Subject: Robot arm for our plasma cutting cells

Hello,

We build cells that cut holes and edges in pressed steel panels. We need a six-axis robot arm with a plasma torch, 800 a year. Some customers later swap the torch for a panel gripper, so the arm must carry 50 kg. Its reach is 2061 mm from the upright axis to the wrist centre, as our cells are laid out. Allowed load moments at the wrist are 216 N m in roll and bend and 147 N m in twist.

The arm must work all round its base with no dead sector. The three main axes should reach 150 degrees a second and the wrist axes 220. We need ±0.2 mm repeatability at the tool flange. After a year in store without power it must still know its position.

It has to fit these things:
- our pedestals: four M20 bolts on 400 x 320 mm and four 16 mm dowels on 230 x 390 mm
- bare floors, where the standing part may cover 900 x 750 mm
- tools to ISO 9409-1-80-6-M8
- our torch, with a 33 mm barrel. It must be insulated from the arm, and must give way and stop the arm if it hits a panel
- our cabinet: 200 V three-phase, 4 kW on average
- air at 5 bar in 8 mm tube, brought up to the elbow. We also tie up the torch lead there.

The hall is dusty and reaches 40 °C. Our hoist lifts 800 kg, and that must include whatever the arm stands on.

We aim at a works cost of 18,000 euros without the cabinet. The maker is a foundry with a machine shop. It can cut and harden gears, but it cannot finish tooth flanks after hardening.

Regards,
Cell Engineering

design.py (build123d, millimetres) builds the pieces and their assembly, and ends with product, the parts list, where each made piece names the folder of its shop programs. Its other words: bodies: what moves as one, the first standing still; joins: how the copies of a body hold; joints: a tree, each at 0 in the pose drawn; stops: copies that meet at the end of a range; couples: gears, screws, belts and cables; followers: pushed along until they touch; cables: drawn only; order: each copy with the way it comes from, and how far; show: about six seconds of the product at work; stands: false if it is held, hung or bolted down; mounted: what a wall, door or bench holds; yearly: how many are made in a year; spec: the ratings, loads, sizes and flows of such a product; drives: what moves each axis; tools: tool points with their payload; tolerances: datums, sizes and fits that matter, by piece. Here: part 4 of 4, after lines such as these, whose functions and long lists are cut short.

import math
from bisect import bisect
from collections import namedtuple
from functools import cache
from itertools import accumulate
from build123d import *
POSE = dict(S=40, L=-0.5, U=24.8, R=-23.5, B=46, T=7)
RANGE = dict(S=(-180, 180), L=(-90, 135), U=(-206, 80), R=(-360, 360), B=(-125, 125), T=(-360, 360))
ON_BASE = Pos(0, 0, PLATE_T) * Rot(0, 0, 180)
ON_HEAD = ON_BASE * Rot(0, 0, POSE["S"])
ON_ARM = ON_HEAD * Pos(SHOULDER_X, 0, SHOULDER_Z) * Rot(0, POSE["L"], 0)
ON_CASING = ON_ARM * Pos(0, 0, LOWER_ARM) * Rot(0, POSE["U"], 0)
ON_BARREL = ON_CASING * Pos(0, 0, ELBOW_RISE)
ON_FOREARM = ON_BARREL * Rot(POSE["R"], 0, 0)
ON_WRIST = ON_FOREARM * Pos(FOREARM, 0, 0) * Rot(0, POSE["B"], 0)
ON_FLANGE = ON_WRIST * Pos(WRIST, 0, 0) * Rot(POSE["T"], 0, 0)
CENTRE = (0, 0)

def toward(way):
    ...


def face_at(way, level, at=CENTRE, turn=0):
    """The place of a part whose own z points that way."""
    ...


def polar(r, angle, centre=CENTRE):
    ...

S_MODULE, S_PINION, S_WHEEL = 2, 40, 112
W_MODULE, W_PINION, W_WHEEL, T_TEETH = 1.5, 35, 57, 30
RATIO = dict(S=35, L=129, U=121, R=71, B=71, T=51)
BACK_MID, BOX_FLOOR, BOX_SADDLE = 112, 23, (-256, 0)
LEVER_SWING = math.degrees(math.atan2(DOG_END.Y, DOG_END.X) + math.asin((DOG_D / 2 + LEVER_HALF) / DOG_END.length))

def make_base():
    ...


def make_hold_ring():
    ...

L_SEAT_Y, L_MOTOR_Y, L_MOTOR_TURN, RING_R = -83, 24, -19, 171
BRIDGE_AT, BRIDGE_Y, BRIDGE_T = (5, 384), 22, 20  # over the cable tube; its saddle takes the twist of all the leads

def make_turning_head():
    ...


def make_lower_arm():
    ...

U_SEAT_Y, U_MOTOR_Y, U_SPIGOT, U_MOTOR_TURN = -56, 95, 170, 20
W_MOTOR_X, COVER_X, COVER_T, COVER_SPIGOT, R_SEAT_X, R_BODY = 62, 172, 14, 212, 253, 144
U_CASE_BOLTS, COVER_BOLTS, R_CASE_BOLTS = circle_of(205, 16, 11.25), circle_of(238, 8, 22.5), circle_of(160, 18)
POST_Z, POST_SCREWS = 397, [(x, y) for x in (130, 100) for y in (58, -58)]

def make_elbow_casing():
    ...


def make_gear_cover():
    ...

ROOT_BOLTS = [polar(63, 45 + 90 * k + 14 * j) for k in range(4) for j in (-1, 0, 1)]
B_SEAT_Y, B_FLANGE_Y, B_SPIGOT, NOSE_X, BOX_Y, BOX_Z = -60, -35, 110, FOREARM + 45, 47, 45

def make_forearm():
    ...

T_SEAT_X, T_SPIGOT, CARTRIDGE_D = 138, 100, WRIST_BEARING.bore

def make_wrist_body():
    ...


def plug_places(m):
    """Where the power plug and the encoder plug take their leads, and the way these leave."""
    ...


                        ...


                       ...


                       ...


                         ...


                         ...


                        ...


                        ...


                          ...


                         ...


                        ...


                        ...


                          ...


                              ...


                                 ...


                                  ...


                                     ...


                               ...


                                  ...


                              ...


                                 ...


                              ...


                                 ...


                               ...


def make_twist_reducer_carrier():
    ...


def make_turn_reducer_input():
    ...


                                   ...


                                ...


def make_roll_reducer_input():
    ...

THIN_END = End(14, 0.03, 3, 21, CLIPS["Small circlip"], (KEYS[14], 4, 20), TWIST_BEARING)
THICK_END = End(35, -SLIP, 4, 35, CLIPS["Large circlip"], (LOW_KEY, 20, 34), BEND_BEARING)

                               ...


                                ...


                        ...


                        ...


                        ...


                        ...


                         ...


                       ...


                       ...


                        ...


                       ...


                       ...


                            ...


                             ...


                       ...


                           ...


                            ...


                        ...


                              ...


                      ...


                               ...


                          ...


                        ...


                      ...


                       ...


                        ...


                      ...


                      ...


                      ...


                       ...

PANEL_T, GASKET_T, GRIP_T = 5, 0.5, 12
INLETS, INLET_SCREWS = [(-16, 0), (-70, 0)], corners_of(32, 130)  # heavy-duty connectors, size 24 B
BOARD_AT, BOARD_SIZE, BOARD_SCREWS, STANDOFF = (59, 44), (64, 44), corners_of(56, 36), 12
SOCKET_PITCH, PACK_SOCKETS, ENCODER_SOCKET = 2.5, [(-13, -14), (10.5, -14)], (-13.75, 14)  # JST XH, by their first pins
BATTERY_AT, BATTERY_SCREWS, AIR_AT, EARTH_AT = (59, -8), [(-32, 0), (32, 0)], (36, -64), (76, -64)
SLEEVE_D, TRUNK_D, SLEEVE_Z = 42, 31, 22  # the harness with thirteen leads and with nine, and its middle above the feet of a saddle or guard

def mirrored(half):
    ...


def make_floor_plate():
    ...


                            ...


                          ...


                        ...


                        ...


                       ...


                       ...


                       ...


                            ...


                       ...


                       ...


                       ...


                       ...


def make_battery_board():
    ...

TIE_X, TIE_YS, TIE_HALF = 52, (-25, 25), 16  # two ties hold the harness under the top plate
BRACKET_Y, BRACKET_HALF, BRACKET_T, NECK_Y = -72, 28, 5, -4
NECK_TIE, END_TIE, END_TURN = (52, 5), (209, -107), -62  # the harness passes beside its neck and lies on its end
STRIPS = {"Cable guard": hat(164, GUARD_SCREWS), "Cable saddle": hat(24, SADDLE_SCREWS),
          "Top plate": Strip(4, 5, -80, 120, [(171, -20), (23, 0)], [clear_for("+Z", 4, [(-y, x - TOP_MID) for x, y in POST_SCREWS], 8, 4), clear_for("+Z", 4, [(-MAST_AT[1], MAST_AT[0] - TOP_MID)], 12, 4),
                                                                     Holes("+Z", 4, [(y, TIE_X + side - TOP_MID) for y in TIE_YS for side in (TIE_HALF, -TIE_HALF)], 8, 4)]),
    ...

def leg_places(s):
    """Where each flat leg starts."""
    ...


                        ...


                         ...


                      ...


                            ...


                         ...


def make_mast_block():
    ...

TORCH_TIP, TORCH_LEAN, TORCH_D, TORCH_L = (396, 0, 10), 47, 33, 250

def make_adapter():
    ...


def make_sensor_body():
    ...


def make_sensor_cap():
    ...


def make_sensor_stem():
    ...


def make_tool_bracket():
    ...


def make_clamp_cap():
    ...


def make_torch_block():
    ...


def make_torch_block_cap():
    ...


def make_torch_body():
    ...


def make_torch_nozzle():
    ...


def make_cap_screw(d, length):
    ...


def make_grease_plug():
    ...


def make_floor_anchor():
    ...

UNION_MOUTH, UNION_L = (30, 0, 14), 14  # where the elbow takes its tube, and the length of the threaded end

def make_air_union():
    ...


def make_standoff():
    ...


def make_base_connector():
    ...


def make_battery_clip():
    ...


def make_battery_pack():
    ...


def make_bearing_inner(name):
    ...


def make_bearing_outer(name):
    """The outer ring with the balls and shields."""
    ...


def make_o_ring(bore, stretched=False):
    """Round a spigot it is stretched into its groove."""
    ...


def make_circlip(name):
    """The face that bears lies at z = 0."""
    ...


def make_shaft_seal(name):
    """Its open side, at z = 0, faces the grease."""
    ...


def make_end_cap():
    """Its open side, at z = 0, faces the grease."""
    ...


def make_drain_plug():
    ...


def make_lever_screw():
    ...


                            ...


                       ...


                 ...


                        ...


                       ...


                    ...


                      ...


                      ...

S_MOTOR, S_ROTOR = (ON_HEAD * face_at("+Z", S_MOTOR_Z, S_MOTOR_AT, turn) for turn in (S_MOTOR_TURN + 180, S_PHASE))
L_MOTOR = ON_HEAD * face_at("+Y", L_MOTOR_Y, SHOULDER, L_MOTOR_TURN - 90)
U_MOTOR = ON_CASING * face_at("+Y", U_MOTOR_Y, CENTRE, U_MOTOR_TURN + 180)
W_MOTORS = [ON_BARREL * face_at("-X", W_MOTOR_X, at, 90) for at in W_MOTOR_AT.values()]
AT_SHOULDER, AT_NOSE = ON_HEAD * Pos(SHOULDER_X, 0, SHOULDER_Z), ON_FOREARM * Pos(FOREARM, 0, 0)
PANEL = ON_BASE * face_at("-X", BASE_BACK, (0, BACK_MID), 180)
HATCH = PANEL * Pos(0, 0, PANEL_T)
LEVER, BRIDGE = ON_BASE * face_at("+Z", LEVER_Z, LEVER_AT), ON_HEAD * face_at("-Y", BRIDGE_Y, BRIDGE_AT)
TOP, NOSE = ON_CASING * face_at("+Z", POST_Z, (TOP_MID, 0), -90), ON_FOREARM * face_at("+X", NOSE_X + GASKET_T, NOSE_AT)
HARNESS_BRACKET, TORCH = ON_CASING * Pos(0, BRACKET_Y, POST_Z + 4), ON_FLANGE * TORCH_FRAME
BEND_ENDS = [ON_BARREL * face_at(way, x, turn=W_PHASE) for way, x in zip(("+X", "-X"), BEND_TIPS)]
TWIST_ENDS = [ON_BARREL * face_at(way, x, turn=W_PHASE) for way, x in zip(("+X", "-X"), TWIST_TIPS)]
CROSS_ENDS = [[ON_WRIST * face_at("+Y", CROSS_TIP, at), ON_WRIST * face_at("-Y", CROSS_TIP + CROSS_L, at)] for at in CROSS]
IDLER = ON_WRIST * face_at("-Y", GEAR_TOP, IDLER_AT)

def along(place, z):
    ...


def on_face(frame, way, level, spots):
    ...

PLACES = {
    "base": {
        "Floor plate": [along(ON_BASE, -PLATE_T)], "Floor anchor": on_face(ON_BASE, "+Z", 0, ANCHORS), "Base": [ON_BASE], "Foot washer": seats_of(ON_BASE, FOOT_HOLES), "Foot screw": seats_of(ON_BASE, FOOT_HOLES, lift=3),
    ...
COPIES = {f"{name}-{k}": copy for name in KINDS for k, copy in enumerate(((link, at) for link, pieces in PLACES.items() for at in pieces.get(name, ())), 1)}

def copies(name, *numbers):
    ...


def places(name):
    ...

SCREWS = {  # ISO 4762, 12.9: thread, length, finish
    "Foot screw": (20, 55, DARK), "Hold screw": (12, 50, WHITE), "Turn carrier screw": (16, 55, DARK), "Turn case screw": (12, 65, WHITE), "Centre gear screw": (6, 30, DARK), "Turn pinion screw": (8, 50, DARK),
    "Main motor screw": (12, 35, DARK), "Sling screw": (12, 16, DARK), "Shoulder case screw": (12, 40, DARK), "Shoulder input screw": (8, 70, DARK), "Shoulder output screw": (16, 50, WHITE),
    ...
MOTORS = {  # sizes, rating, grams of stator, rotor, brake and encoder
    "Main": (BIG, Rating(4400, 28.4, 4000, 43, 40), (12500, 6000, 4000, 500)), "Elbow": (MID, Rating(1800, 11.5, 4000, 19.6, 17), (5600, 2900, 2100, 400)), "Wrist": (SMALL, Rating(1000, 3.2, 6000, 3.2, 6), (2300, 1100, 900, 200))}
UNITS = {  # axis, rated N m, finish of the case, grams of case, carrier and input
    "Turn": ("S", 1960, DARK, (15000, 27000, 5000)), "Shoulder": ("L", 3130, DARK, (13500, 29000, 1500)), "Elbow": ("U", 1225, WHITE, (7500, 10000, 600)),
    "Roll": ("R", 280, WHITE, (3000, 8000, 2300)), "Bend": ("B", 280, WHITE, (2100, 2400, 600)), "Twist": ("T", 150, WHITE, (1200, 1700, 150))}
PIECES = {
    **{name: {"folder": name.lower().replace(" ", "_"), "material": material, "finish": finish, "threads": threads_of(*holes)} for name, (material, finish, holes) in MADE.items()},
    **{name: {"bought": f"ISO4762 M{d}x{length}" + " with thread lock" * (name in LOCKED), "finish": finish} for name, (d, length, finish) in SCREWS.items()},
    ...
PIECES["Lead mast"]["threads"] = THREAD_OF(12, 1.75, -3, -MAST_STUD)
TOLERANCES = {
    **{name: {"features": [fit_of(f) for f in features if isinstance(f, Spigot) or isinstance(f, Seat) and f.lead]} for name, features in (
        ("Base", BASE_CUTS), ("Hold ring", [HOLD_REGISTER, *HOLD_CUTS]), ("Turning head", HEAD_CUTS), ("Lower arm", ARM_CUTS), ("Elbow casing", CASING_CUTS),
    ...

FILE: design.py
JOINS = [
    ["Cable tube-1", "Hold ring-1", "press"], ["Tube seal-1", "Turning head-1", "press"], ["Tool dowel-1", "Tool flange-1", "press"],
    ["Torch rod-1", "Torch block-1", "press"], ["Rod pin-1", "Torch block-1", "press"],
    *[[end, f"{word} tube-1", "weld"] for word in ("Bend", "Twist") for end in copies(f"{word} shaft end")],
    ["Bend bearing outer-1", "Forearm-1", "press"], ["Bend bearing inner-1", "Bend shaft end-2", "press"], ["Bend bearing inner-2", "Bend shaft end-1", "press"],
    ["Wrist bearing outer-1", "Forearm-1", "press"],  # its inner ring slides on the cartridge
    *[[f"Twist {part}-{k}", f"{word} shaft end-{k}", "press"] for part, word in (("bearing inner", "Twist"), ("seal", "Bend")) for k in (1, 2)],
    *[[f"{word} seal-1", "Forearm-1", "press"] for word in ("Roll", "Bend", "Wrist")], ["Bend seal-2", "Roll reducer input-1", "press"], ["End cap-1", "Twist reducer carrier-1", "press"],
    ["Twist wheel-1", "Twist shaft end-1", "press"], *[[f"Cross gear-{k}", f"Cross shaft-{k}", "press"] for k in (1, 2)],
    *[[gear, shaft, "press"] for gear, shaft in zip(copies("Twist mitre gear"), ("Twist shaft end-2", *copies("Cross shaft"), "Twist reducer input-1"))],
    *[[f"Cross bearing {ring}-{k + 1}", f"{seat}-{k // 2 + 1}", "press"] for ring, seat in (("inner", "Cross shaft"), ("outer", "Bearing cartridge")) for k in range(4)],
    *[[f"Idler bearing {ring}-{k}", seat, "press"] for ring, seat in (("inner", "Idler pin-1"), ("outer", "Idler gear-1")) for k in (1, 2)],
    ["Battery pack-1", "Battery clip-1", "clamp"], ["Torch rod-1", "Clamp cap-1", "clamp"], ["Torch body-1", "Torch block cap-1", "clamp"]]


# ---------------------------------------------------------------- joints and drives
def way_of(frame, way):
    return [round(v, 6) for v in (frame * Pos(toward(way))).position - frame.position]


def hinge(name, on, frame, way, moves=None):
    limits = {"range": [end - POSE[name] for end in RANGE[name]]} if moves else {}
    return {"name": name, "type": "hinge", "on": on, "moves": moves or name, "at": list(frame.position), "axis": way_of(frame, way), **limits}


def geared(follows, drive, ratio, *between, **more):
    return {"follows": follows, "drive": drive, "ratio": ratio, "between": list(between), **more}


JOINTS = [
    hinge("S", "base", along(ON_HEAD, 260), "+Z", "head"), hinge("L", "head", ON_ARM * Pos(0, L_SEAT_Y, 0), "+Y", "lower arm"), hinge("U", "lower arm", ON_CASING * Pos(0, U_SEAT_Y, 0), "+Y", "casing"),
    hinge("R", "casing", ON_FOREARM * Pos(R_SEAT_X, 0, 0), "+X", "forearm"), hinge("B", "forearm", ON_WRIST, "+Y", "wrist"), hinge("T", "wrist", ON_WRIST * Pos(T_SEAT_X, 0, 0), "+X", "flange"),
    hinge("S input", "head", along(ON_HEAD, 260), "+Z"), hinge("S rotor", "head", S_MOTOR, "+Z"), hinge("L rotor", "head", L_MOTOR, "+Z"), hinge("U rotor", "casing", U_MOTOR, "+Z"),
    *[hinge(f"{axis} rotor", "casing", at, "-Z") for axis, at in zip("RBT", W_MOTORS)],
    hinge("R input", "casing", ON_BARREL * Pos(R_SEAT_X, 0, 0), "+X"), hinge("B shaft", "forearm", BEND_ENDS[1], "-Z"), hinge("B input", "forearm", AT_NOSE * Pos(0, B_SEAT_Y, 0), "+Y"), hinge("T shaft", "forearm", TWIST_ENDS[1], "-Z"),
    hinge("upper cross shaft", "wrist", CROSS_ENDS[0][0], "+Z"), hinge("idler", "wrist", IDLER, "-Z"), hinge("lower cross shaft", "wrist", CROSS_ENDS[1][0], "+Z"), hinge("T input", "wrist", ON_WRIST * Pos(T_SEAT_X, 0, 0), "+X"),
    {**hinge("stop lever", "base", LEVER, "+Z"), "range": [-LEVER_SWING, LEVER_SWING]}]
STOPS = [{"joint": "stop lever", "at": side * LEVER_SWING, "between": ["Stop lever-1", "Base-1"]} for side in (-1, 1)]
FOLLOWERS = [{"joint": "stop lever", "between": ["Stop lever-1", "Dog screw-1"], "pushed": True}]
# The wrist is a differential: the B and T motors also turn with R, and the T motor with B. Each couple names only its own axis's share
COUPLES = [
    *[geared(f"{axis} {'rotor' if axis in 'LU' else 'input'}", axis, RATIO[axis] * (-1 if axis in "SU" else 1), f"{word} reducer input-1", f"{word} reducer carrier-1", unit=True) for word, (axis, *_) in UNITS.items()],
    geared("S rotor", "S input", -S_WHEEL / S_PINION, "Turn pinion-1", "Centre gear-1"),
    geared("R rotor", "R input", -W_WHEEL / W_PINION, "Roll pinion-1", "Roll wheel-1"),
    geared("B shaft", "B input", -1, "Bend mitre gear-1", "Bend mitre gear-2"),
    geared("B rotor", "B shaft", -W_WHEEL / W_PINION, "Bend pinion-1", "Bend wheel-1"),
    geared("lower cross shaft", "T input", -1, "Twist mitre gear-3", "Twist mitre gear-4"),
    geared("idler", "lower cross shaft", -1, "Idler gear-1", "Cross gear-2"),
    geared("upper cross shaft", "idler", -1, "Cross gear-1", "Idler gear-1"),
    geared("T shaft", "upper cross shaft", 1, "Twist mitre gear-1", "Twist mitre gear-2"),
    geared("T rotor", "T shaft", -W_WHEEL / W_PINION, "Twist pinion-1", "Twist wheel-1")]
SPEED, PEAK_SHARE = dict(S=180, L=178, U=178, R=250, B=250, T=360), 2.5
MOTOR_OF = dict(S=("Main", 1, S_MOTOR), L=("Main", 2, L_MOTOR), U=("Elbow", 1, U_MOTOR), **{axis: ("Wrist", k + 1, W_MOTORS[k]) for k, axis in enumerate("RBT")})


def motor_of(axis):
    size, number, _ = MOTOR_OF[axis]
    return [f"{size} {part}-{number}" for part in ("stator", "rotor", "brake", "encoder")]


# A drive is rated at what its reducer bears or its motor gives, whichever is less.
EFFICIENCY, FIRST_STAGE = 0.85, dict(S=S_WHEEL / S_PINION, L=1, U=1, **dict.fromkeys("RBT", W_WHEEL / W_PINION))
RATED = {axis: min(torque, 10 * int(MOTORS[MOTOR_OF[axis][0]][1].torque * FIRST_STAGE[axis] * RATIO[axis] * EFFICIENCY / 10)) for axis, torque, *_ in UNITS.values()}
DRIVES = [{"joint": axis, "by": motor_of(axis)[:2], "rated": torque, "peak": PEAK_SHARE * torque, "speed": SPEED[axis], "brake": True,
           **{"B": {"with": "R"}, "T": {"with": "B"}}.get(axis, {})} for axis, torque in RATED.items()]


# ---------------------------------------------------------------- order of assembly
def put(names, way=None, travel=0, frame=None):
    """One step. The way it comes from is given in the frame of the first copy."""
    names = [names] if isinstance(names, str) else names
    return {"put": names, **({"from": way_of(frame or COPIES[names[0]][1], way), "travel": travel} if way else {})}


def threaded_in(name, frame, *moves):
    """A step with several straight moves, from its place outward."""
    return {"put": [name], "path": [list((frame * Pos(*move)).position - frame.position) for move in moves]}


def screw_in_from_side(name, frame, spots):
    return [threaded_in(c, frame, (SCREWS[name][1] + 6, 0, 0), (0, 1.5 * u, 1.5 * v)) for c, (u, v) in zip(copies(name), spots)]


def screw_in(name, *numbers):
    return put(copies(name, *numbers), "+Z", SCREWS[name][1] + 1)


def built_aside(name, steps, frame, way, travel):
    return [{"group": name, "steps": steps}, put("@" + name, way, travel, frame)]


def reducer_of(word):
    return [f"{word} reducer {part}-1" for part in ("case", "carrier", "input")]


def bearing(word, number, way="-Z", travel=40):
    return put([f"{word} bearing {ring}-{number}" for ring in ("inner", "outer")], way, travel)


def welded_shaft(word):
    return [put(f"{word} tube-1"), *[put(end, "-Z", 15) for end in copies(f"{word} shaft end")]]


def cartridge(k):
    return built_aside(f"cartridge {k}", [
        put(f"Bearing cartridge-{k}"), put(f"O-ring 36 x 2-{k}", "-Z", 25), bearing("Cross", 2 * k - 1), put(f"Cross shaft-{k}", "+Z", 60), bearing("Cross", 2 * k), *[put(c, "-Z", 25) for c in copies("Twist shim", 2 * k + 1, 2 * k + 2)],
        put(copies("Small key", 2 * k + 1, 2 * k + 2), "+X", 10), put(f"Twist mitre gear-{k + 1}", "-Z", 25), put(f"Small circlip-{2 * k + 1}", "-Z", 6)], ON_WRIST, "+Y", 80)


def sealed_unit(word, frame, way, travel, *rings):
    """A reducer takes its O-rings along, stuck in their grooves with grease."""
    parts = reducer_of(word) if word == "Turn" else reducer_of(word)[:2]
    return built_aside(f"{word.lower()} unit", [put(parts), *[put(ring, "+Z", 45) for ring in rings]], frame, way, travel)


def geared_motor(axis, word, ring):
    """The reducer's input gear is screwed to the motor on the bench."""
    return built_aside(f"{axis} motor", [put(motor_of(axis)), put(ring, "-Z", 85), put(f"{word} reducer input-1", "-Z", 80), screw_in(f"{word} input screw")], MOTOR_OF[axis][2], "+Z", 155)


def wrist_motor(k, axis, word):
    return [*built_aside(f"{axis} motor", [put(motor_of(axis)), put(f"O-ring 82 x 2-{k + 2}", "-Z", 45), put(f"{word} pinion-1", "-Z", 40), put(f"Pinion washer-{k + 1}", "+Z", 5), screw_in(f"{word} pinion screw")], W_MOTORS[k], "+Z", 100),
            screw_in("Wrist motor screw", *range(4 * k + 1, 4 * k + 5))]


BASE_STEPS = [
    put("Base-1"), put("Hold ring-1", "+Z", 20), screw_in("Hold screw"), put("Cable tube-1", "+Z", 40), put("Drain plug-1", "+Z", 15),
    *sealed_unit("Turn", ON_BASE, "+Z", 170, "O-ring 146 x 2-1", "O-ring 273 x 2-1"), screw_in("Turn carrier screw"),
    put("Centre gear-1", "+Z", 60), screw_in("Centre gear screw"), put("Stop lever-1", "+Z", 15), put("Lever screw-1", "+Z", 36)]
ELBOW_STEPS = [
    put("Elbow casing-1"), *sealed_unit("Elbow", ON_CASING, "-Y", 50, "O-ring 180 x 2-1", "O-ring 82 x 2-1"), screw_in("Elbow case screw"), *geared_motor("U", "Elbow", "O-ring 116 x 2-1"), screw_in("Elbow motor screw")]
UPPER_ARM_STEPS = [
    put("Forearm-1"), put("Roll seal-1", "-Z", 40), put("Bend seal-1", "-Z", 130), bearing("Wrist", 1, travel=110), put("Wrist bore circlip-1", "-Z", 100), put("Wrist seal-1", "+Z", 10),
    *built_aside("bend shaft", [*welded_shaft("Bend"), put("Twist seal-2", "-Z", 30), bearing("Twist", 2), put("Twist bore circlip-1", "-Z", 15)], ON_FOREARM, "-X", 710),
    put("Large circlip-4", "+Z", 115), bearing("Bend", 1, travel=115), put("Bend bore circlip-1", "-Z", 110), put("Bend spacer-2", "-Z", 110), threaded_in("Large key-2", BEND_ENDS[1], (2.6, 0, 0), (0, 0, -105)),
    threaded_in("Bend mitre gear-1", ON_FOREARM, (35.5, 0, 0), (0, -100, 0)), put("Large circlip-2", "-Z", 80),
    *built_aside("twist shaft", welded_shaft("Twist"), ON_FOREARM, "-X", 920), put("Twist seal-1", "-Z", 40), bearing("Twist", 1),
    *[step for k, end in enumerate(TWIST_ENDS, 1) for step in (put(f"Twist shim-{k}", "-Z", 85), threaded_in(f"Small key-{k}", end, (3.1, 0, 0), (0, 0, -85)))],
    put("Twist mitre gear-1", "-Z", 85), put("Small circlip-2", "-Z", 65), put("Nose gasket-1", "+Z", 10), put("Nose cover-1", "+Z", 10), screw_in("Nose screw"),
    put("Bend ring-1", "-Z", 10), screw_in("Bend case screw"), put("Wrist body-1", "+X", 200),
    *built_aside("bend unit", [put(reducer_of("Bend")), put("Bend spacer-3", "-Z", 40), put("Large key-3", "+X", 10), put("Bend mitre gear-2", "-Z", 40), put("Large circlip-5", "-Z", 8),
                               put("O-ring 106 x 2-1", "+Z", 45), put("O-ring 50 x 2-1", "+Z", 5)], ON_WRIST, "-Y", 85),
    screw_in("Bend unit screw"), put("Bend plate-1", "+Z", 10), screw_in("Bend output screw"),
    *cartridge(1), *cartridge(2), put("Idler pin-1", "+Z", 45), screw_in("Cartridge screw"), screw_in("Ring screw"),
    *built_aside("idler gear", [put("Idler gear-1"), bearing("Idler", 2, travel=15), bearing("Idler", 1, travel=15)], ON_WRIST, "+Y", 25),
    put(copies("Cross gear"), "-Z", 30), put(["Idler circlip-1", *copies("Small circlip", 4, 6)], "-Z", 15), put("Side gasket-1", "+Z", 10), put("Side cover-1", "+Z", 10), screw_in("Side cover screw"),
    *built_aside("twist unit", [put(reducer_of("Twist")), put("Twist shim-7", "-Z", 25), put("Small key-7", "+X", 10), put("Twist mitre gear-4", "-Z", 25), put("Small circlip-7", "-Z", 6),
                                put("End cap-1", "+Z", 10), put("O-ring 103 x 2-2", "+Z", 45), put("O-ring 50 x 2-2", "+Z", 5)], ON_WRIST, "+X", 65),
    screw_in("Twist case screw"), put("Tool flange-1", "+Z", 10), screw_in("Flange screw"),
    *built_aside("roll unit", [put(reducer_of("Roll")), put("Bend seal-2", "-Z", 30), put("O-ring 146 x 2-3", "+Z", 125), put("O-ring 103 x 2-1", "+Z", 40), put("Gear cover-1", "-X", 120), screw_in("Roll case screw"),
                               put("Roll wheel-1", "-Z", 15), screw_in("Roll wheel screw")], ON_BARREL, "-X", 255),
    *screw_in_from_side("Root screw", ON_FOREARM, ROOT_BOLTS), put("Large circlip-3", "+Z", 65), bearing("Bend", 2, travel=60), put("Bend spacer-1", "-Z", 55), threaded_in("Large key-1", BEND_ENDS[0], (2.6, 0, 0), (0, 0, -50)),
    put("Bend wheel-1", "-Z", 50), put("Large circlip-1", "-Z", 20), put("Twist wheel-1", "-Z", 25), put("Small circlip-1", "-Z", 8)]
PANEL_STEPS = [
    put("Connector plate-1"), put(copies("Base connector"), "+Z", 25), screw_in("Connector screw"), put("Air union-1", "+Z", 15), put("Union nut-1", "+Z", 12), screw_in("Earth screw"),
    *[put(c, "+Z", 18) for c in copies("Earth nut")]]
HATCH_STEPS = [
    put("Battery hatch-1"), put(copies("Standoff"), "-Z", 5), screw_in("Standoff screw"), put("Battery board-1", "+Z", 5), screw_in("Board screw"), put("Battery clip-1", "+Z", 5), screw_in("Battery screw"), put("Battery pack-1", "+Z", 20)]
ORDER = [
    put("Floor plate-1"), put(copies("Floor anchor"), "+Z", 30), *built_aside("foot", BASE_STEPS, ON_BASE, "+Z", 20), put(copies("Foot washer"), "+Z", 5), screw_in("Foot screw"),
    *built_aside("sealed head", [put("Turning head-1"), put("Tube seal-1", "-Z", 130), screw_in("Dog screw")], ON_HEAD, "+Z", 140), screw_in("Turn case screw"), put("Grease plug-1", "+Z", 10),
    put("Shoulder buffer-1", "+Z", 25), threaded_in("Cable grip-2", ON_HEAD, (0, -6, 0), (-25, -110, 0)), threaded_in("Cable saddle-3", ON_HEAD, (0, -18, -5), (0, -100, 0)), screw_in("Guard screw", 5, 6),
    *built_aside("S motor", [put(motor_of("S")), put("O-ring 120 x 2-1", "-Z", 85), put("Turn pinion-1", "-Z", 80), put("Turn pinion washer-1", "+Z", 20), screw_in("Turn pinion screw")], S_MOTOR, "+Z", 125),
    screw_in("Main motor screw", 1, 2, 3, 4), *sealed_unit("Shoulder", ON_HEAD, "-Y", 65, "O-ring 273 x 2-2", "O-ring 146 x 2-2"), screw_in("Shoulder case screw"),
    *geared_motor("L", "Shoulder", "O-ring 120 x 2-2"), screw_in("Main motor screw", 5, 6, 7, 8), put("Lower arm-1", "-Y", 40), screw_in("Shoulder output screw"),
    *built_aside("elbow", ELBOW_STEPS, ON_CASING, "+Y", 20), screw_in("Elbow output screw"), put("O-ring 218 x 2-1", "+Z", 10),
    *built_aside("upper arm", UPPER_ARM_STEPS, ON_BARREL, "+X", 85), *screw_in_from_side("Gear cover screw", ON_BARREL, COVER_BOLTS),
    *wrist_motor(2, "T", "Twist"), *wrist_motor(1, "B", "Bend"), *wrist_motor(0, "R", "Roll"),
    *[put(c, "+Z", 10) for c in copies("Grease plug")[1:] + copies("Zero plate")], *[put(c, "+Z", 25) for c in copies("Zero pointer")], *[screw_in("Zero screw", k, k + 1) for k in (1, 3, 5, 7)], screw_in("Sling screw", 1, 2, 3, 4), screw_in("Sling screw", 5, 6, 7, 8),
    *[threaded_in(c, ON_BASE, (0, 0, 55), (-150, 0, 0)) for c in ("Cable grip-1", "Cable saddle-1", *copies("Guard screw", 1, 2))],
    *[put(c, "+Y", 10) for c in copies("Trunk grip")], put("Cable saddle-2", "+Z", 50), screw_in("Guard screw", 3, 4), put(copies("Cable guard"), "+Z", 50), screw_in("Guard screw", *range(7, 15)),
    *built_aside("panel", PANEL_STEPS, PANEL, "+Z", 30), screw_in("Plate screw", *range(1, 7)), *built_aside("hatch", HATCH_STEPS, HATCH, "+Z", 30), screw_in("Hatch screw"),
    *built_aside("mast", [put("Top plate-1"), put("Mast block-1", "-Z", 10), put("Lead mast-1", "+Z", 25)], TOP, "+Z", 25), screw_in("Top plate screw"), put("Harness bracket-1", "+Z", 20), screw_in("Harness bracket screw"),
    *built_aside("air outlet", [put("Side plate-1"), put("Air union-2", "+Z", 15), put("Union nut-2", "+Z", 12)], ON_CASING, "+Y", 15), screw_in("Plate screw", 7, 8),
    put("Tool dowel-1", "+Z", 10), put("Adapter-1", "+X", 12), screw_in("Adapter screw"), put(["Sensor body-1", "Sensor cap-1", "Sensor stem-1"], "+X", 10), screw_in("Sensor screw"),
    put("Tool bracket-1", "+X", 10), screw_in("Bracket screw"),
    *built_aside("torch", [put("Torch block-1"), put("Torch rod-1", "-Z", 20), put("Rod pin-1", "+Z", 50), put(["Torch body-1", "Torch nozzle-1"], "-Z", 25),
                           put("Torch block cap-1", "-Z", 25), put("Torch cap plate-1", "+Z", 5), screw_in("Torch screw")], ON_FLANGE, "+Z", 20),
    put("Clamp cap-1", "+Z", 20), screw_in("Clamp screw")]


# ---------------------------------------------------------------- harness
FRAMES = {"base": ON_BASE, "head": ON_HEAD, "lower arm": ON_ARM, "casing": ON_CASING, "flange": ON_FLANGE}


def run_of(link, *points, frame=None):
    return [(link, ((frame or FRAMES[link]) * Pos(*p)).position) for p in points]


RISER = (run_of("base", *((BOX_SADDLE[0] + x, 0, BOX_FLOOR + SLEEVE_Z) for x in (-6, 6)), (-190, 0, 50), (-110, 0, 62), (-30, 0, 96), (0, 0, 165), (0, 0, 230))
         + run_of("head", (2, 0, 300), *((BRIDGE_AT[0], BRIDGE_Y - SLEEVE_Z, BRIDGE_AT[1] + z) for z in (-12, 6))))  # it twists between the saddles of base and bridge
TIED_Z = POST_Z - SLEEVE_Z
BRACKET_END = HARNESS_BRACKET * leg_places(STRIPS["Harness bracket"])[-1]
TIE = [(1, 30, 0), (TIE_HALF, 24, 0), (23, 0, 0), (16, -16, 0), (0, -23, 0)]  # half of one
TIES = [BRACKET_END * face_at("-Z", BRACKET_T + SLEEVE_Z, END_TIE, END_TURN), BRACKET_END * face_at("+Y", NECK_TIE[1] - TIE[0][1], (NECK_TIE[0], BRACKET_T / 2), 35),
        *(ON_CASING * face_at("+Z", TIED_Z, (TIE_X, y), 90) for y in TIE_YS)]
UP_ARM = (run_of("head", (-10, -30, 430), (-38, -84, 428), (-60, -156, 354), (-66, -212, 319), (-62, -275, 331), (-10, -345, 450))
          + run_of("lower arm", (-45, -310, 40), (0, -260, 122), (0, -260, 210), (0, -260, 292), (0, -278, 504), (0, -278, 586), (0, -278, 668)))
OVER_ELBOW = (run_of("lower arm", (-22, -283, 750), (-12, -290, 822)) + run_of("casing", (52, -298, 14), (180, -308, 96), (290, -286, 160), (352, -238, 204))  # the loop swings about the elbow's axis
              + [("casing", at.position) for at in (TIES[0], *on_face(BRACKET_END, "+Z", BRACKET_T + SLEEVE_Z, [(168, -55), (122, -32)]), TIES[1])]
              + run_of("casing", (210, -97, 366), (160, -100, 366), (105, -103, 366), (65, -82, 372), *((TIE_X, y, TIED_Z) for y in TIE_YS), (45, 66, 372), (2, 118, 354), (-107, 165, 349)))
TRUNK = UP_ARM + OVER_ELBOW
BEHIND = [(-178, 205, 312), (-235, 225, 236)]
TAILS = dict(  # from the bridge to each motor
    S=run_of("head", (-35, -8, 444), (-95, -19, 462), (-165, -10, 495), (-212, 15, 560)), L=run_of("head", (14, 36, 438), (41, 105, 442), (45, 147, 384), (-44, 215, 363), (-49, 256, 429), (-11, 254, 462)),
    U=TRUNK + run_of("casing", BEHIND[0], (-205, 228, 215), (-150, 222, 110)), R=TRUNK + run_of("casing", (-185, 185, 335), (-250, 130, 320), (-225, 25, 325)),
    B=TRUNK + run_of("casing", *BEHIND, (-245, 212, 150), (-240, 130, 100), (-225, -10, 150)), T=TRUNK + run_of("casing", *BEHIND, (-241, 195, 160), (-229, 125, 140), (-205, 70, 190)))
Lead = namedtuple("Lead", "d riser trunk", defaults=(CENTRE,))  # diameter, and its place in each bundle as radius and angle
LEADS = dict(  # power lead and encoder lead
    S=[Lead(17, (12, 123)), Lead(6, (17, 75), (12, 270))], L=[Lead(17, (12, 32)), Lead(6, (17, 340), (12, 250))], U=[Lead(12, (8.5, 254)), Lead(6, (0.5, 77), (11, 45))],
    R=[Lead(8, (9.5, 321), (11, 0)), Lead(6, (16.5, 314), (11, 315))], B=[Lead(8, (10.5, 191), (11, 90)), Lead(6, (17.5, 198), (11, 135))], T=[Lead(8, (16.5, 222), (11, 180)), Lead(6, (17.5, 264), (11, 225))])
AIR_LEAD = Lead(8, (16, 288), (11, 270))
RUBBER, BLUE, SLEEVE = "black rubber", "#2f8fd0 plastic", "#77787c fabric"


def cable(d, finish, way, r=0, angle=0):
    """A cable that keeps its place in the bundle along a way."""
    side, (u, v), through = Vector(way_of(ON_HEAD, "+Y")), polar(r, angle), []
    for k, (link, p) in enumerate(way):
        ahead = (way[min(k + 1, len(way) - 1)][1] - way[max(k - 1, 0)][1]).normalized()
        side = (side - ahead * side.dot(ahead)).normalized()
        through.append([link, list(p + side * u + ahead.cross(side) * v)])
    return {"d": d, "finish": finish, "through": through}


def ended(lead, start, end):
    return {**lead, "through": [[link, list(p)] for link, p in start] + lead["through"] + [[link, list(p)] for link, p in end]}


def from_panel(at, depth):
    return run_of("base", (*at, -depth), (*at, -depth - 6), frame=HATCH)


def in_harness(lead, finish, tail):
    riser = cable(lead.d, finish, RISER, *lead.riser)
    return {**riser, "through": riser["through"] + cable(lead.d, finish, RISER[-2:] + tail, *lead.trunk)["through"][2:]}


def motor_lead(row, axis, k):
    size, _, frame = MOTOR_OF[axis]
    *plugs, out = plug_places(MOTORS[size][0])
    pin = (INLETS[0][0], 18 * row - 44) if size == "Main" and not k else (INLETS[1][0] + 9 - 16 * k, 14 * (row + 2 * k) - 74)
    return ended(in_harness(LEADS[axis][k], RUBBER, TAILS[axis]), from_panel(pin, 18), run_of(TAILS[axis][-1][0], Vector(plugs[k]) + Vector(out) * 40, plugs[k], frame=frame))


def socket_pin(first, pin):
    return BOARD_AT[0] + first[0] + pin * SOCKET_PITCH, BOARD_AT[1] - first[1], -STANDOFF - 1.6


def loop_inside(d, finish, start, end):
    """A short lead behind the connector plate."""
    middle = (Vector(start) + Vector(end)) / 2
    return cable(d, finish, run_of("base", start, (*start[:2], -38), (middle.X, middle.Y, -60), (*end[:2], -38), end, frame=HATCH))


CABLES = [
    *[motor_lead(row, axis, k) for row, axis in enumerate(POSE) for k in (0, 1)],
    ended(in_harness(AIR_LEAD, BLUE, TRUNK[:-2]), from_panel(AIR_AT, UNION_L),
          run_of("casing", (62, 125, 384), (88, 160, 338), (113, 160, 274), (106, 160, 209), (68, 155, 158), (28, 153, 135)) + run_of("casing", UNION_MOUTH, frame=places("Air union")[1])),
    cable(SLEEVE_D, SLEEVE, RISER), cable(TRUNK_D, SLEEVE, UP_ARM[2:] + OVER_ELBOW[:2]), cable(SLEEVE_D, SLEEVE, OVER_ELBOW),  # a padded jacket covers the loop at the elbow
    *[cable(2.5, "white plastic", run_of("casing", *((0, u, v) for u, v, _ in TIE + mirrored(TIE)[1:]), frame=tie)) for tie in TIES],
    cable(36, "#5d6144 fabric", run_of("flange", (TORCH_L + 70, 0, 0), (345, 0, -2), (380, 0, -10), (433, 0, -26), (478, 0, -46), frame=TORCH)),  # it runs on to the plasma source beside the cell
    *[cable(6, BLUE, run_of("flange", (24, -39, 67.5), (28, -52, 92), (56, -50, 122), (86, -40, 150), (101, -40, 200), (119, -40, 256), (124, -40, 311), (122, -40, 350)), 3, angle) for angle in (0, 180)],  # the sensor's air and its lead to the stop circuit run on with the torch lead
    *[loop_inside(1.5, f"{colour} plastic", (BATTERY_AT[0] + PACK_SOCKETS[0][0] + pin * SOCKET_PITCH, BATTERY_AT[1], -19), socket_pin(PACK_SOCKETS[0], pin)) for pin, colour in enumerate(("red", "black"))],
    loop_inside(4, RUBBER, socket_pin(ENCODER_SOCKET, 5.5), (INLETS[1][0], 48, -18)),
    loop_inside(4, "#7fae2a plastic", (*EARTH_AT, -PANEL_T - 6), (INLETS[0][0] + 13, -52, -18))]

SHOW = [*[{"move": {"S": 2 * math.sin(math.radians(a)), "L": 2 - 2 * math.cos(math.radians(a)), "U": 4 * math.cos(math.radians(a)) - 4, "B": 2 - 2 * math.cos(math.radians(a))}, "seconds": 0.25, "steady": True} for a in range(60, 361, 60)],
        {"move": {"S": 40, "L": -20, "U": -10, "R": 20, "B": 20, "T": -40}, "seconds": 1},
        {"move": {"S": -70, "L": 25, "U": -25, "R": 85, "B": -10, "T": -110}, "seconds": 1.4},
        {"move": {"S": -45, "L": 15, "U": -5, "R": 25, "B": -108, "T": 60}, "seconds": 1.2},
        {"move": dict.fromkeys(POSE, 0), "seconds": 1.2}]


def screw(name):
    return make_cap_screw(*SCREWS[name][:2])

if __name__ == "__main__":
    assembly = Compound(children=[
        *[at * make_floor_plate() for at in places("Floor plate")],  # Floor plate
        *[at * make_floor_anchor() for at in places("Floor anchor")],  # Floor anchor
        *[at * make_base() for at in places("Base")],  # Base
        *[at * make_foot_washer() for at in places("Foot washer")],  # Foot washer
        *[at * screw("Foot screw") for at in places("Foot screw")],  # Foot screw
        *[at * make_hold_ring() for at in places("Hold ring")],  # Hold ring
        *[at * screw("Hold screw") for at in places("Hold screw")],  # Hold screw
        *[at * make_cable_tube() for at in places("Cable tube")],  # Cable tube
        *[at * make_turn_reducer_carrier() for at in places("Turn reducer carrier")],  # Turn reducer carrier
        *[at * screw("Turn carrier screw") for at in places("Turn carrier screw")],  # Turn carrier screw
        *[at * make_o_ring(146) for at in places("O-ring 146 x 2")],  # O-ring 146 x 2
        *[at * make_connector_plate() for at in places("Connector plate")],  # Connector plate
        *[at * screw("Plate screw") for at in places("Plate screw")],  # Plate screw
        *[at * make_base_connector() for at in places("Base connector")],  # Base connector
        *[at * screw("Connector screw") for at in places("Connector screw")],  # Connector screw
        *[at * make_air_union() for at in places("Air union")],  # Air union
        *[at * make_union_nut() for at in places("Union nut")],  # Union nut
        *[at * screw("Earth screw") for at in places("Earth screw")],  # Earth screw
        *[at * make_earth_nut() for at in places("Earth nut")],  # Earth nut
        *[at * make_cable_saddle() for at in places("Cable saddle")],  # Cable saddle
        *[at * make_cable_grip() for at in places("Cable grip")],  # Cable grip
        *[at * screw("Guard screw") for at in places("Guard screw")],  # Guard screw
        *[at * make_battery_hatch() for at in places("Battery hatch")],  # Battery hatch
        *[at * screw("Hatch screw") for at in places("Hatch screw")],  # Hatch screw
        *[at * make_battery_clip() for at in places("Battery clip")],  # Battery clip
        *[at * make_battery_pack() for at in places("Battery pack")],  # Battery pack
        *[at * screw("Battery screw") for at in places("Battery screw")],  # Battery screw
        *[at * make_battery_board() for at in places("Battery board")],  # Battery board
        *[at * make_standoff() for at in places("Standoff")],  # Standoff
        *[at * screw("Standoff screw") for at in places("Standoff screw")],  # Standoff screw
        *[at * screw("Board screw") for at in places("Board screw")],  # Board screw
        *[at * make_turning_head() for at in places("Turning head")],  # Turning head
        *[at * make_turn_reducer_case() for at in places("Turn reducer case")],  # Turn reducer case
        *[at * screw("Turn case screw") for at in places("Turn case screw")],  # Turn case screw
        *[at * make_shoulder_reducer_case() for at in places("Shoulder reducer case")],  # Shoulder reducer case
        *[at * screw("Shoulder case screw") for at in places("Shoulder case screw")],  # Shoulder case screw
        *[at * make_o_ring(273) for at in places("O-ring 273 x 2")],  # O-ring 273 x 2
        *[at * make_main_stator() for at in places("Main stator")],  # Main stator
        *[at * make_main_brake() for at in places("Main brake")],  # Main brake
        *[at * make_main_encoder() for at in places("Main encoder")],  # Main encoder
        *[at * screw("Main motor screw") for at in places("Main motor screw")],  # Main motor screw
        *[at * make_o_ring(120) for at in places("O-ring 120 x 2")],  # O-ring 120 x 2
        *[at * screw("Sling screw") for at in places("Sling screw")],  # Sling screw
        *[at * make_grease_plug() for at in places("Grease plug")],  # Grease plug
        *[at * make_lower_arm() for at in places("Lower arm")],  # Lower arm
        *[at * make_shoulder_reducer_carrier() for at in places("Shoulder reducer carrier")],  # Shoulder reducer carrier
        *[at * screw("Shoulder output screw") for at in places("Shoulder output screw")],  # Shoulder output screw
        *[at * make_elbow_reducer_carrier() for at in places("Elbow reducer carrier")],  # Elbow reducer carrier
        *[at * screw("Elbow output screw") for at in places("Elbow output screw")],  # Elbow output screw
        *[at * make_o_ring(82) for at in places("O-ring 82 x 2")],  # O-ring 82 x 2
        *[at * make_cable_guard() for at in places("Cable guard")],  # Cable guard
        *[at * make_zero_plate() for at in places("Zero plate")],  # Zero plate
        *[at * screw("Zero screw") for at in places("Zero screw")],  # Zero screw
        *[at * make_elbow_casing() for at in places("Elbow casing")],  # Elbow casing
        *[at * make_elbow_reducer_case() for at in places("Elbow reducer case")],  # Elbow reducer case
        *[at * screw("Elbow case screw") for at in places("Elbow case screw")],  # Elbow case screw
        *[at * make_o_ring(180) for at in places("O-ring 180 x 2")],  # O-ring 180 x 2
        *[at * make_elbow_stator() for at in places("Elbow stator")],  # Elbow stator
        *[at * make_elbow_brake() for at in places("Elbow brake")],  # Elbow brake
        *[at * make_elbow_encoder() for at in places("Elbow encoder")],  # Elbow encoder
        *[at * screw("Elbow motor screw") for at in places("Elbow motor screw")],  # Elbow motor screw
        *[at * make_o_ring(116) for at in places("O-ring 116 x 2")],  # O-ring 116 x 2
        *[at * make_wrist_stator() for at in places("Wrist stator")],  # Wrist stator
        *[at * make_wrist_brake() for at in places("Wrist brake")],  # Wrist brake
        *[at * make_wrist_encoder() for at in places("Wrist encoder")],  # Wrist encoder
        *[at * screw("Wrist motor screw") for at in places("Wrist motor screw")],  # Wrist motor screw
        *[at * make_o_ring(218) for at in places("O-ring 218 x 2")],  # O-ring 218 x 2
        *[at * make_gear_cover() for at in places("Gear cover")],  # Gear cover
        *[at * screw("Gear cover screw") for at in places("Gear cover screw")],  # Gear cover screw
        *[at * make_roll_reducer_case() for at in places("Roll reducer case")],  # Roll reducer case
        *[at * screw("Roll case screw") for at in places("Roll case screw")],  # Roll case screw
        *[at * make_top_plate() for at in places("Top plate")],  # Top plate
        *[at * screw("Top plate screw") for at in places("Top plate screw")],  # Top plate screw
        *[at * make_lead_mast() for at in places("Lead mast")],  # Lead mast
        *[at * make_side_plate() for at in places("Side plate")],  # Side plate
        *[at * make_forearm() for at in places("Forearm")],  # Forearm
        *[at * make_roll_reducer_carrier() for at in places("Roll reducer carrier")],  # Roll reducer carrier
        *[at * screw("Root screw") for at in places("Root screw")],  # Root screw
        *[at * make_o_ring(103) for at in places("O-ring 103 x 2")],  # O-ring 103 x 2
        *[at * make_bend_reducer_case() for at in places("Bend reducer case")],  # Bend reducer case
        *[at * screw("Bend case screw") for at in places("Bend case screw")],  # Bend case screw
        *[at * make_bearing_outer("6807") for at in places("Bend bearing outer")],  # Bend bearing outer
        *[at * make_bearing_outer("6808") for at in places("Wrist bearing outer")],  # Wrist bearing outer
        *[at * make_nose_gasket() for at in places("Nose gasket")],  # Nose gasket
        *[at * make_nose_cover() for at in places("Nose cover")],  # Nose cover
        *[at * screw("Nose screw") for at in places("Nose screw")],  # Nose screw
        *[at * make_wrist_body() for at in places("Wrist body")],  # Wrist body
        *[at * make_bend_reducer_carrier() for at in places("Bend reducer carrier")],  # Bend reducer carrier
        *[at * make_bend_plate() for at in places("Bend plate")],  # Bend plate
        *[at * screw("Ring screw") for at in places("Ring screw")],  # Ring screw
        *[at * screw("Bend output screw") for at in places("Bend output screw")],  # Bend output screw
        *[at * make_o_ring(50) for at in places("O-ring 50 x 2")],  # O-ring 50 x 2
        *[at * make_bearing_inner("6808") for at in places("Wrist bearing inner")],  # Wrist bearing inner
        *[at * make_bearing_cartridge() for at in places("Bearing cartridge")],  # Bearing cartridge
        *[at * screw("Cartridge screw") for at in places("Cartridge screw")],  # Cartridge screw
        *[at * make_bearing_outer("6002") for at in places("Cross bearing outer")],  # Cross bearing outer
        *[at * make_idler_pin() for at in places("Idler pin")],  # Idler pin
        *[at * make_bearing_inner("6901") for at in places("Idler bearing inner")],  # Idler bearing inner
        *[at * make_side_gasket() for at in places("Side gasket")],  # Side gasket
        *[at * make_side_cover() for at in places("Side cover")],  # Side cover
        *[at * screw("Side cover screw") for at in places("Side cover screw")],  # Side cover screw
        *[at * make_twist_reducer_case() for at in places("Twist reducer case")],  # Twist reducer case
        *[at * screw("Twist case screw") for at in places("Twist case screw")],  # Twist case screw
        *[at * make_twist_reducer_carrier() for at in places("Twist reducer carrier")],  # Twist reducer carrier
        *[at * make_tool_flange() for at in places("Tool flange")],  # Tool flange
        *[at * screw("Flange screw") for at in places("Flange screw")],  # Flange screw
        *[at * make_tool_dowel() for at in places("Tool dowel")],  # Tool dowel
        *[at * make_adapter() for at in places("Adapter")],  # Adapter
        *[at * make_sensor_body() for at in places("Sensor body")],  # Sensor body
        *[at * make_sensor_cap() for at in places("Sensor cap")],  # Sensor cap
        *[at * make_sensor_stem() for at in places("Sensor stem")],  # Sensor stem
        *[at * make_tool_bracket() for at in places("Tool bracket")],  # Tool bracket
        *[at * make_clamp_cap() for at in places("Clamp cap")],  # Clamp cap
        *[at * screw("Adapter screw") for at in places("Adapter screw")],  # Adapter screw
        *[at * screw("Sensor screw") for at in places("Sensor screw")],  # Sensor screw
        *[at * screw("Bracket screw") for at in places("Bracket screw")],  # Bracket screw
        *[at * screw("Clamp screw") for at in places("Clamp screw")],  # Clamp screw
        *[at * make_torch_rod() for at in places("Torch rod")],  # Torch rod
        *[at * make_torch_block() for at in places("Torch block")],  # Torch block
        *[at * make_torch_block_cap() for at in places("Torch block cap")],  # Torch block cap
        *[at * make_torch_body() for at in places("Torch body")],  # Torch body
        *[at * make_torch_nozzle() for at in places("Torch nozzle")],  # Torch nozzle
        *[at * make_rod_pin() for at in places("Rod pin")],  # Rod pin
        *[at * make_torch_cap_plate() for at in places("Torch cap plate")],  # Torch cap plate
        *[at * screw("Torch screw") for at in places("Torch screw")],  # Torch screw
        *[at * make_turn_reducer_input() for at in places("Turn reducer input")],  # Turn reducer input
        *[at * make_centre_gear() for at in places("Centre gear")],  # Centre gear
        *[at * screw("Centre gear screw") for at in places("Centre gear screw")],  # Centre gear screw
        *[at * make_main_rotor() for at in places("Main rotor")],  # Main rotor
        *[at * make_turn_pinion() for at in places("Turn pinion")],  # Turn pinion
        *[at * make_turn_pinion_washer() for at in places("Turn pinion washer")],  # Turn pinion washer
        *[at * screw("Turn pinion screw") for at in places("Turn pinion screw")],  # Turn pinion screw
        *[at * make_shoulder_reducer_input() for at in places("Shoulder reducer input")],  # Shoulder reducer input
        *[at * screw("Shoulder input screw") for at in places("Shoulder input screw")],  # Shoulder input screw
        *[at * make_elbow_rotor() for at in places("Elbow rotor")],  # Elbow rotor
        *[at * make_elbow_reducer_input() for at in places("Elbow reducer input")],  # Elbow reducer input
        *[at * screw("Elbow input screw") for at in places("Elbow input screw")],  # Elbow input screw
        *[at * make_wrist_rotor() for at in places("Wrist rotor")],  # Wrist rotor
        *[at * make_roll_pinion() for at in places("Roll pinion")],  # Roll pinion
        *[at * make_pinion_washer() for at in places("Pinion washer")],  # Pinion washer
        *[at * screw("Roll pinion screw") for at in places("Roll pinion screw")],  # Roll pinion screw
        *[at * make_bend_pinion() for at in places("Bend pinion")],  # Bend pinion
        *[at * screw("Bend pinion screw") for at in places("Bend pinion screw")],  # Bend pinion screw
        *[at * make_twist_pinion() for at in places("Twist pinion")],  # Twist pinion
        *[at * screw("Twist pinion screw") for at in places("Twist pinion screw")],  # Twist pinion screw
        *[at * make_roll_reducer_input() for at in places("Roll reducer input")],  # Roll reducer input
        *[at * make_roll_wheel() for at in places("Roll wheel")],  # Roll wheel
        *[at * screw("Roll wheel screw") for at in places("Roll wheel screw")],  # Roll wheel screw
        *[at * make_bend_tube() for at in places("Bend tube")],  # Bend tube
        *[at * make_bend_shaft_end() for at in places("Bend shaft end")],  # Bend shaft end
        *[at * make_key(THICK_END) for at in places("Large key")],  # Large key
        *[at * make_bend_wheel() for at in places("Bend wheel")],  # Bend wheel
        *[at * make_bend_mitre_gear() for at in places("Bend mitre gear")],  # Bend mitre gear
        *[at * make_bearing_inner("6807") for at in places("Bend bearing inner")],  # Bend bearing inner
        *[at * make_bearing_outer("6902") for at in places("Twist bearing outer")],  # Twist bearing outer
        *[at * make_bend_reducer_input() for at in places("Bend reducer input")],  # Bend reducer input
        *[at * make_twist_tube() for at in places("Twist tube")],  # Twist tube
        *[at * make_twist_shaft_end() for at in places("Twist shaft end")],  # Twist shaft end
        *[at * make_key(THIN_END) for at in places("Small key")],  # Small key
        *[at * make_twist_wheel() for at in places("Twist wheel")],  # Twist wheel
        *[at * make_twist_mitre_gear() for at in places("Twist mitre gear")],  # Twist mitre gear
        *[at * make_bearing_inner("6902") for at in places("Twist bearing inner")],  # Twist bearing inner
        *[at * make_cross_shaft() for at in places("Cross shaft")],  # Cross shaft
        *[at * make_cross_gear() for at in places("Cross gear")],  # Cross gear
        *[at * make_bearing_inner("6002") for at in places("Cross bearing inner")],  # Cross bearing inner
        *[at * make_idler_gear() for at in places("Idler gear")],  # Idler gear
        *[at * make_bearing_outer("6901") for at in places("Idler bearing outer")],  # Idler bearing outer
        *[at * make_twist_reducer_input() for at in places("Twist reducer input")],  # Twist reducer input
        *[at * make_bend_ring() for at in places("Bend ring")],  # Bend ring
        *[at * make_bend_spacer() for at in places("Bend spacer")],  # Bend spacer
        *[at * make_twist_shim() for at in places("Twist shim")],  # Twist shim
        *[at * make_trunk_grip() for at in places("Trunk grip")],  # Trunk grip
        *[at * make_harness_bracket() for at in places("Harness bracket")],  # Harness bracket
        *[at * make_mast_block() for at in places("Mast block")],  # Mast block
        *[at * make_zero_pointer() for at in places("Zero pointer")],  # Zero pointer
        *[at * make_stop_lever() for at in places("Stop lever")],  # Stop lever
        *[at * make_lever_screw() for at in places("Lever screw")],  # Lever screw
        *[at * make_shoulder_buffer() for at in places("Shoulder buffer")],  # Shoulder buffer
        *[at * make_drain_plug() for at in places("Drain plug")],  # Drain plug
        *[at * screw("Dog screw") for at in places("Dog screw")],  # Dog screw
        *[at * screw("Bend unit screw") for at in places("Bend unit screw")],  # Bend unit screw
        *[at * screw("Harness bracket screw") for at in places("Harness bracket screw")],  # Harness bracket screw
        *[at * make_shaft_seal("Tube seal") for at in places("Tube seal")],  # Tube seal
        *[at * make_shaft_seal("Roll seal") for at in places("Roll seal")],  # Roll seal
        *[at * make_shaft_seal("Bend seal") for at in places("Bend seal")],  # Bend seal
        *[at * make_shaft_seal("Twist seal") for at in places("Twist seal")],  # Twist seal
        *[at * make_shaft_seal("Wrist seal") for at in places("Wrist seal")],  # Wrist seal
        *[at * make_end_cap() for at in places("End cap")],  # End cap
        *[at * make_circlip("Small circlip") for at in places("Small circlip")],  # Small circlip
        *[at * make_circlip("Large circlip") for at in places("Large circlip")],  # Large circlip
        *[at * make_circlip("Idler circlip") for at in places("Idler circlip")],  # Idler circlip
        *[at * make_circlip("Twist bore circlip") for at in places("Twist bore circlip")],  # Twist bore circlip
        *[at * make_circlip("Bend bore circlip") for at in places("Bend bore circlip")],  # Bend bore circlip
        *[at * make_circlip("Wrist bore circlip") for at in places("Wrist bore circlip")],  # Wrist bore circlip
        *[at * make_o_ring(36, stretched=True) for at in places("O-ring 36 x 2")],  # O-ring 36 x 2
        *[at * make_o_ring(106, stretched=True) for at in places("O-ring 106 x 2")],  # O-ring 106 x 2
    ])

product = {
    "name": "Six-axis robot arm with a plasma torch", "yearly": 800, "pieces": PIECES,
    "bodies": {link: [c for c, (on, _) in COPIES.items() if on == link] for link in PLACES},
    "tolerances": TOLERANCES, "joins": JOINS, "joints": JOINTS, "stops": STOPS, "followers": FOLLOWERS, "couples": COUPLES, "drives": DRIVES,
    "tools": [{"on": "Tool flange-1", "at": list(ON_FLANGE.position), "payload_kg": 50}],
    # The controller stands in its own cabinet, with the six servo amplifiers, the contactors, the brake relays and the stop button that cuts them.
    # 200 V three-phase, 4 kVA: one power lead a motor, its cores good for 105 C. Rated and peak current, cores, contacts:
    # S and L 40 and 100 A, 4 x 10 mm2, 100 A in base connector 1; U 17 and 43 A, 4 x 4 mm2, 70 A, and R, B and T 6 and 15 A, 4 x 1 mm2, 16 A, in base connector 2.
    # Bunched in the sleeve at 40 C, these cores bear 44, 25 and 10 A. Earth runs in each lead, and to the stud on the connector plate.
    # 24 V, 5 A, beside each motor's power contacts: two cores in its power lead lift its brake (S and L 1 A, U 0.5 A, R, B and T 0.3 A).
    # 5 V, 1.5 A, and the serial pairs, by the shielded module of base connector 2: one six-core lead to each encoder.
    # 3.6 V, 0.2 mA, from the battery pack by the battery board: two cores in each encoder lead keep the turn counts without power.
    "cables": CABLES, "order": ORDER, "show": SHOW,
    "stands": False, "mounted": ["Floor plate-1", *copies("Floor anchor")],
    "spec": {"grams": 552000 + 93000 + 5000, "volts": 200, "watts": 4000, "mates": [["Tool flange-1", "PCD 80"]],
             "loads": [{"joint": axis, "newton_metres": moment} for axis, moment in dict(R=216, B=216, T=147).items()],  # the wrist's rated moments
             "flows": [{"of": "air", "bar": 5, **{end: [round(v, 1) for v in (union * Pos(at)).position] for end, union, at in zip(("in", "out"), places("Air union"), (Vector(UNION_MOUTH) - (2, 0, 0), (0, 0, 2 - UNION_L)))}}]}}
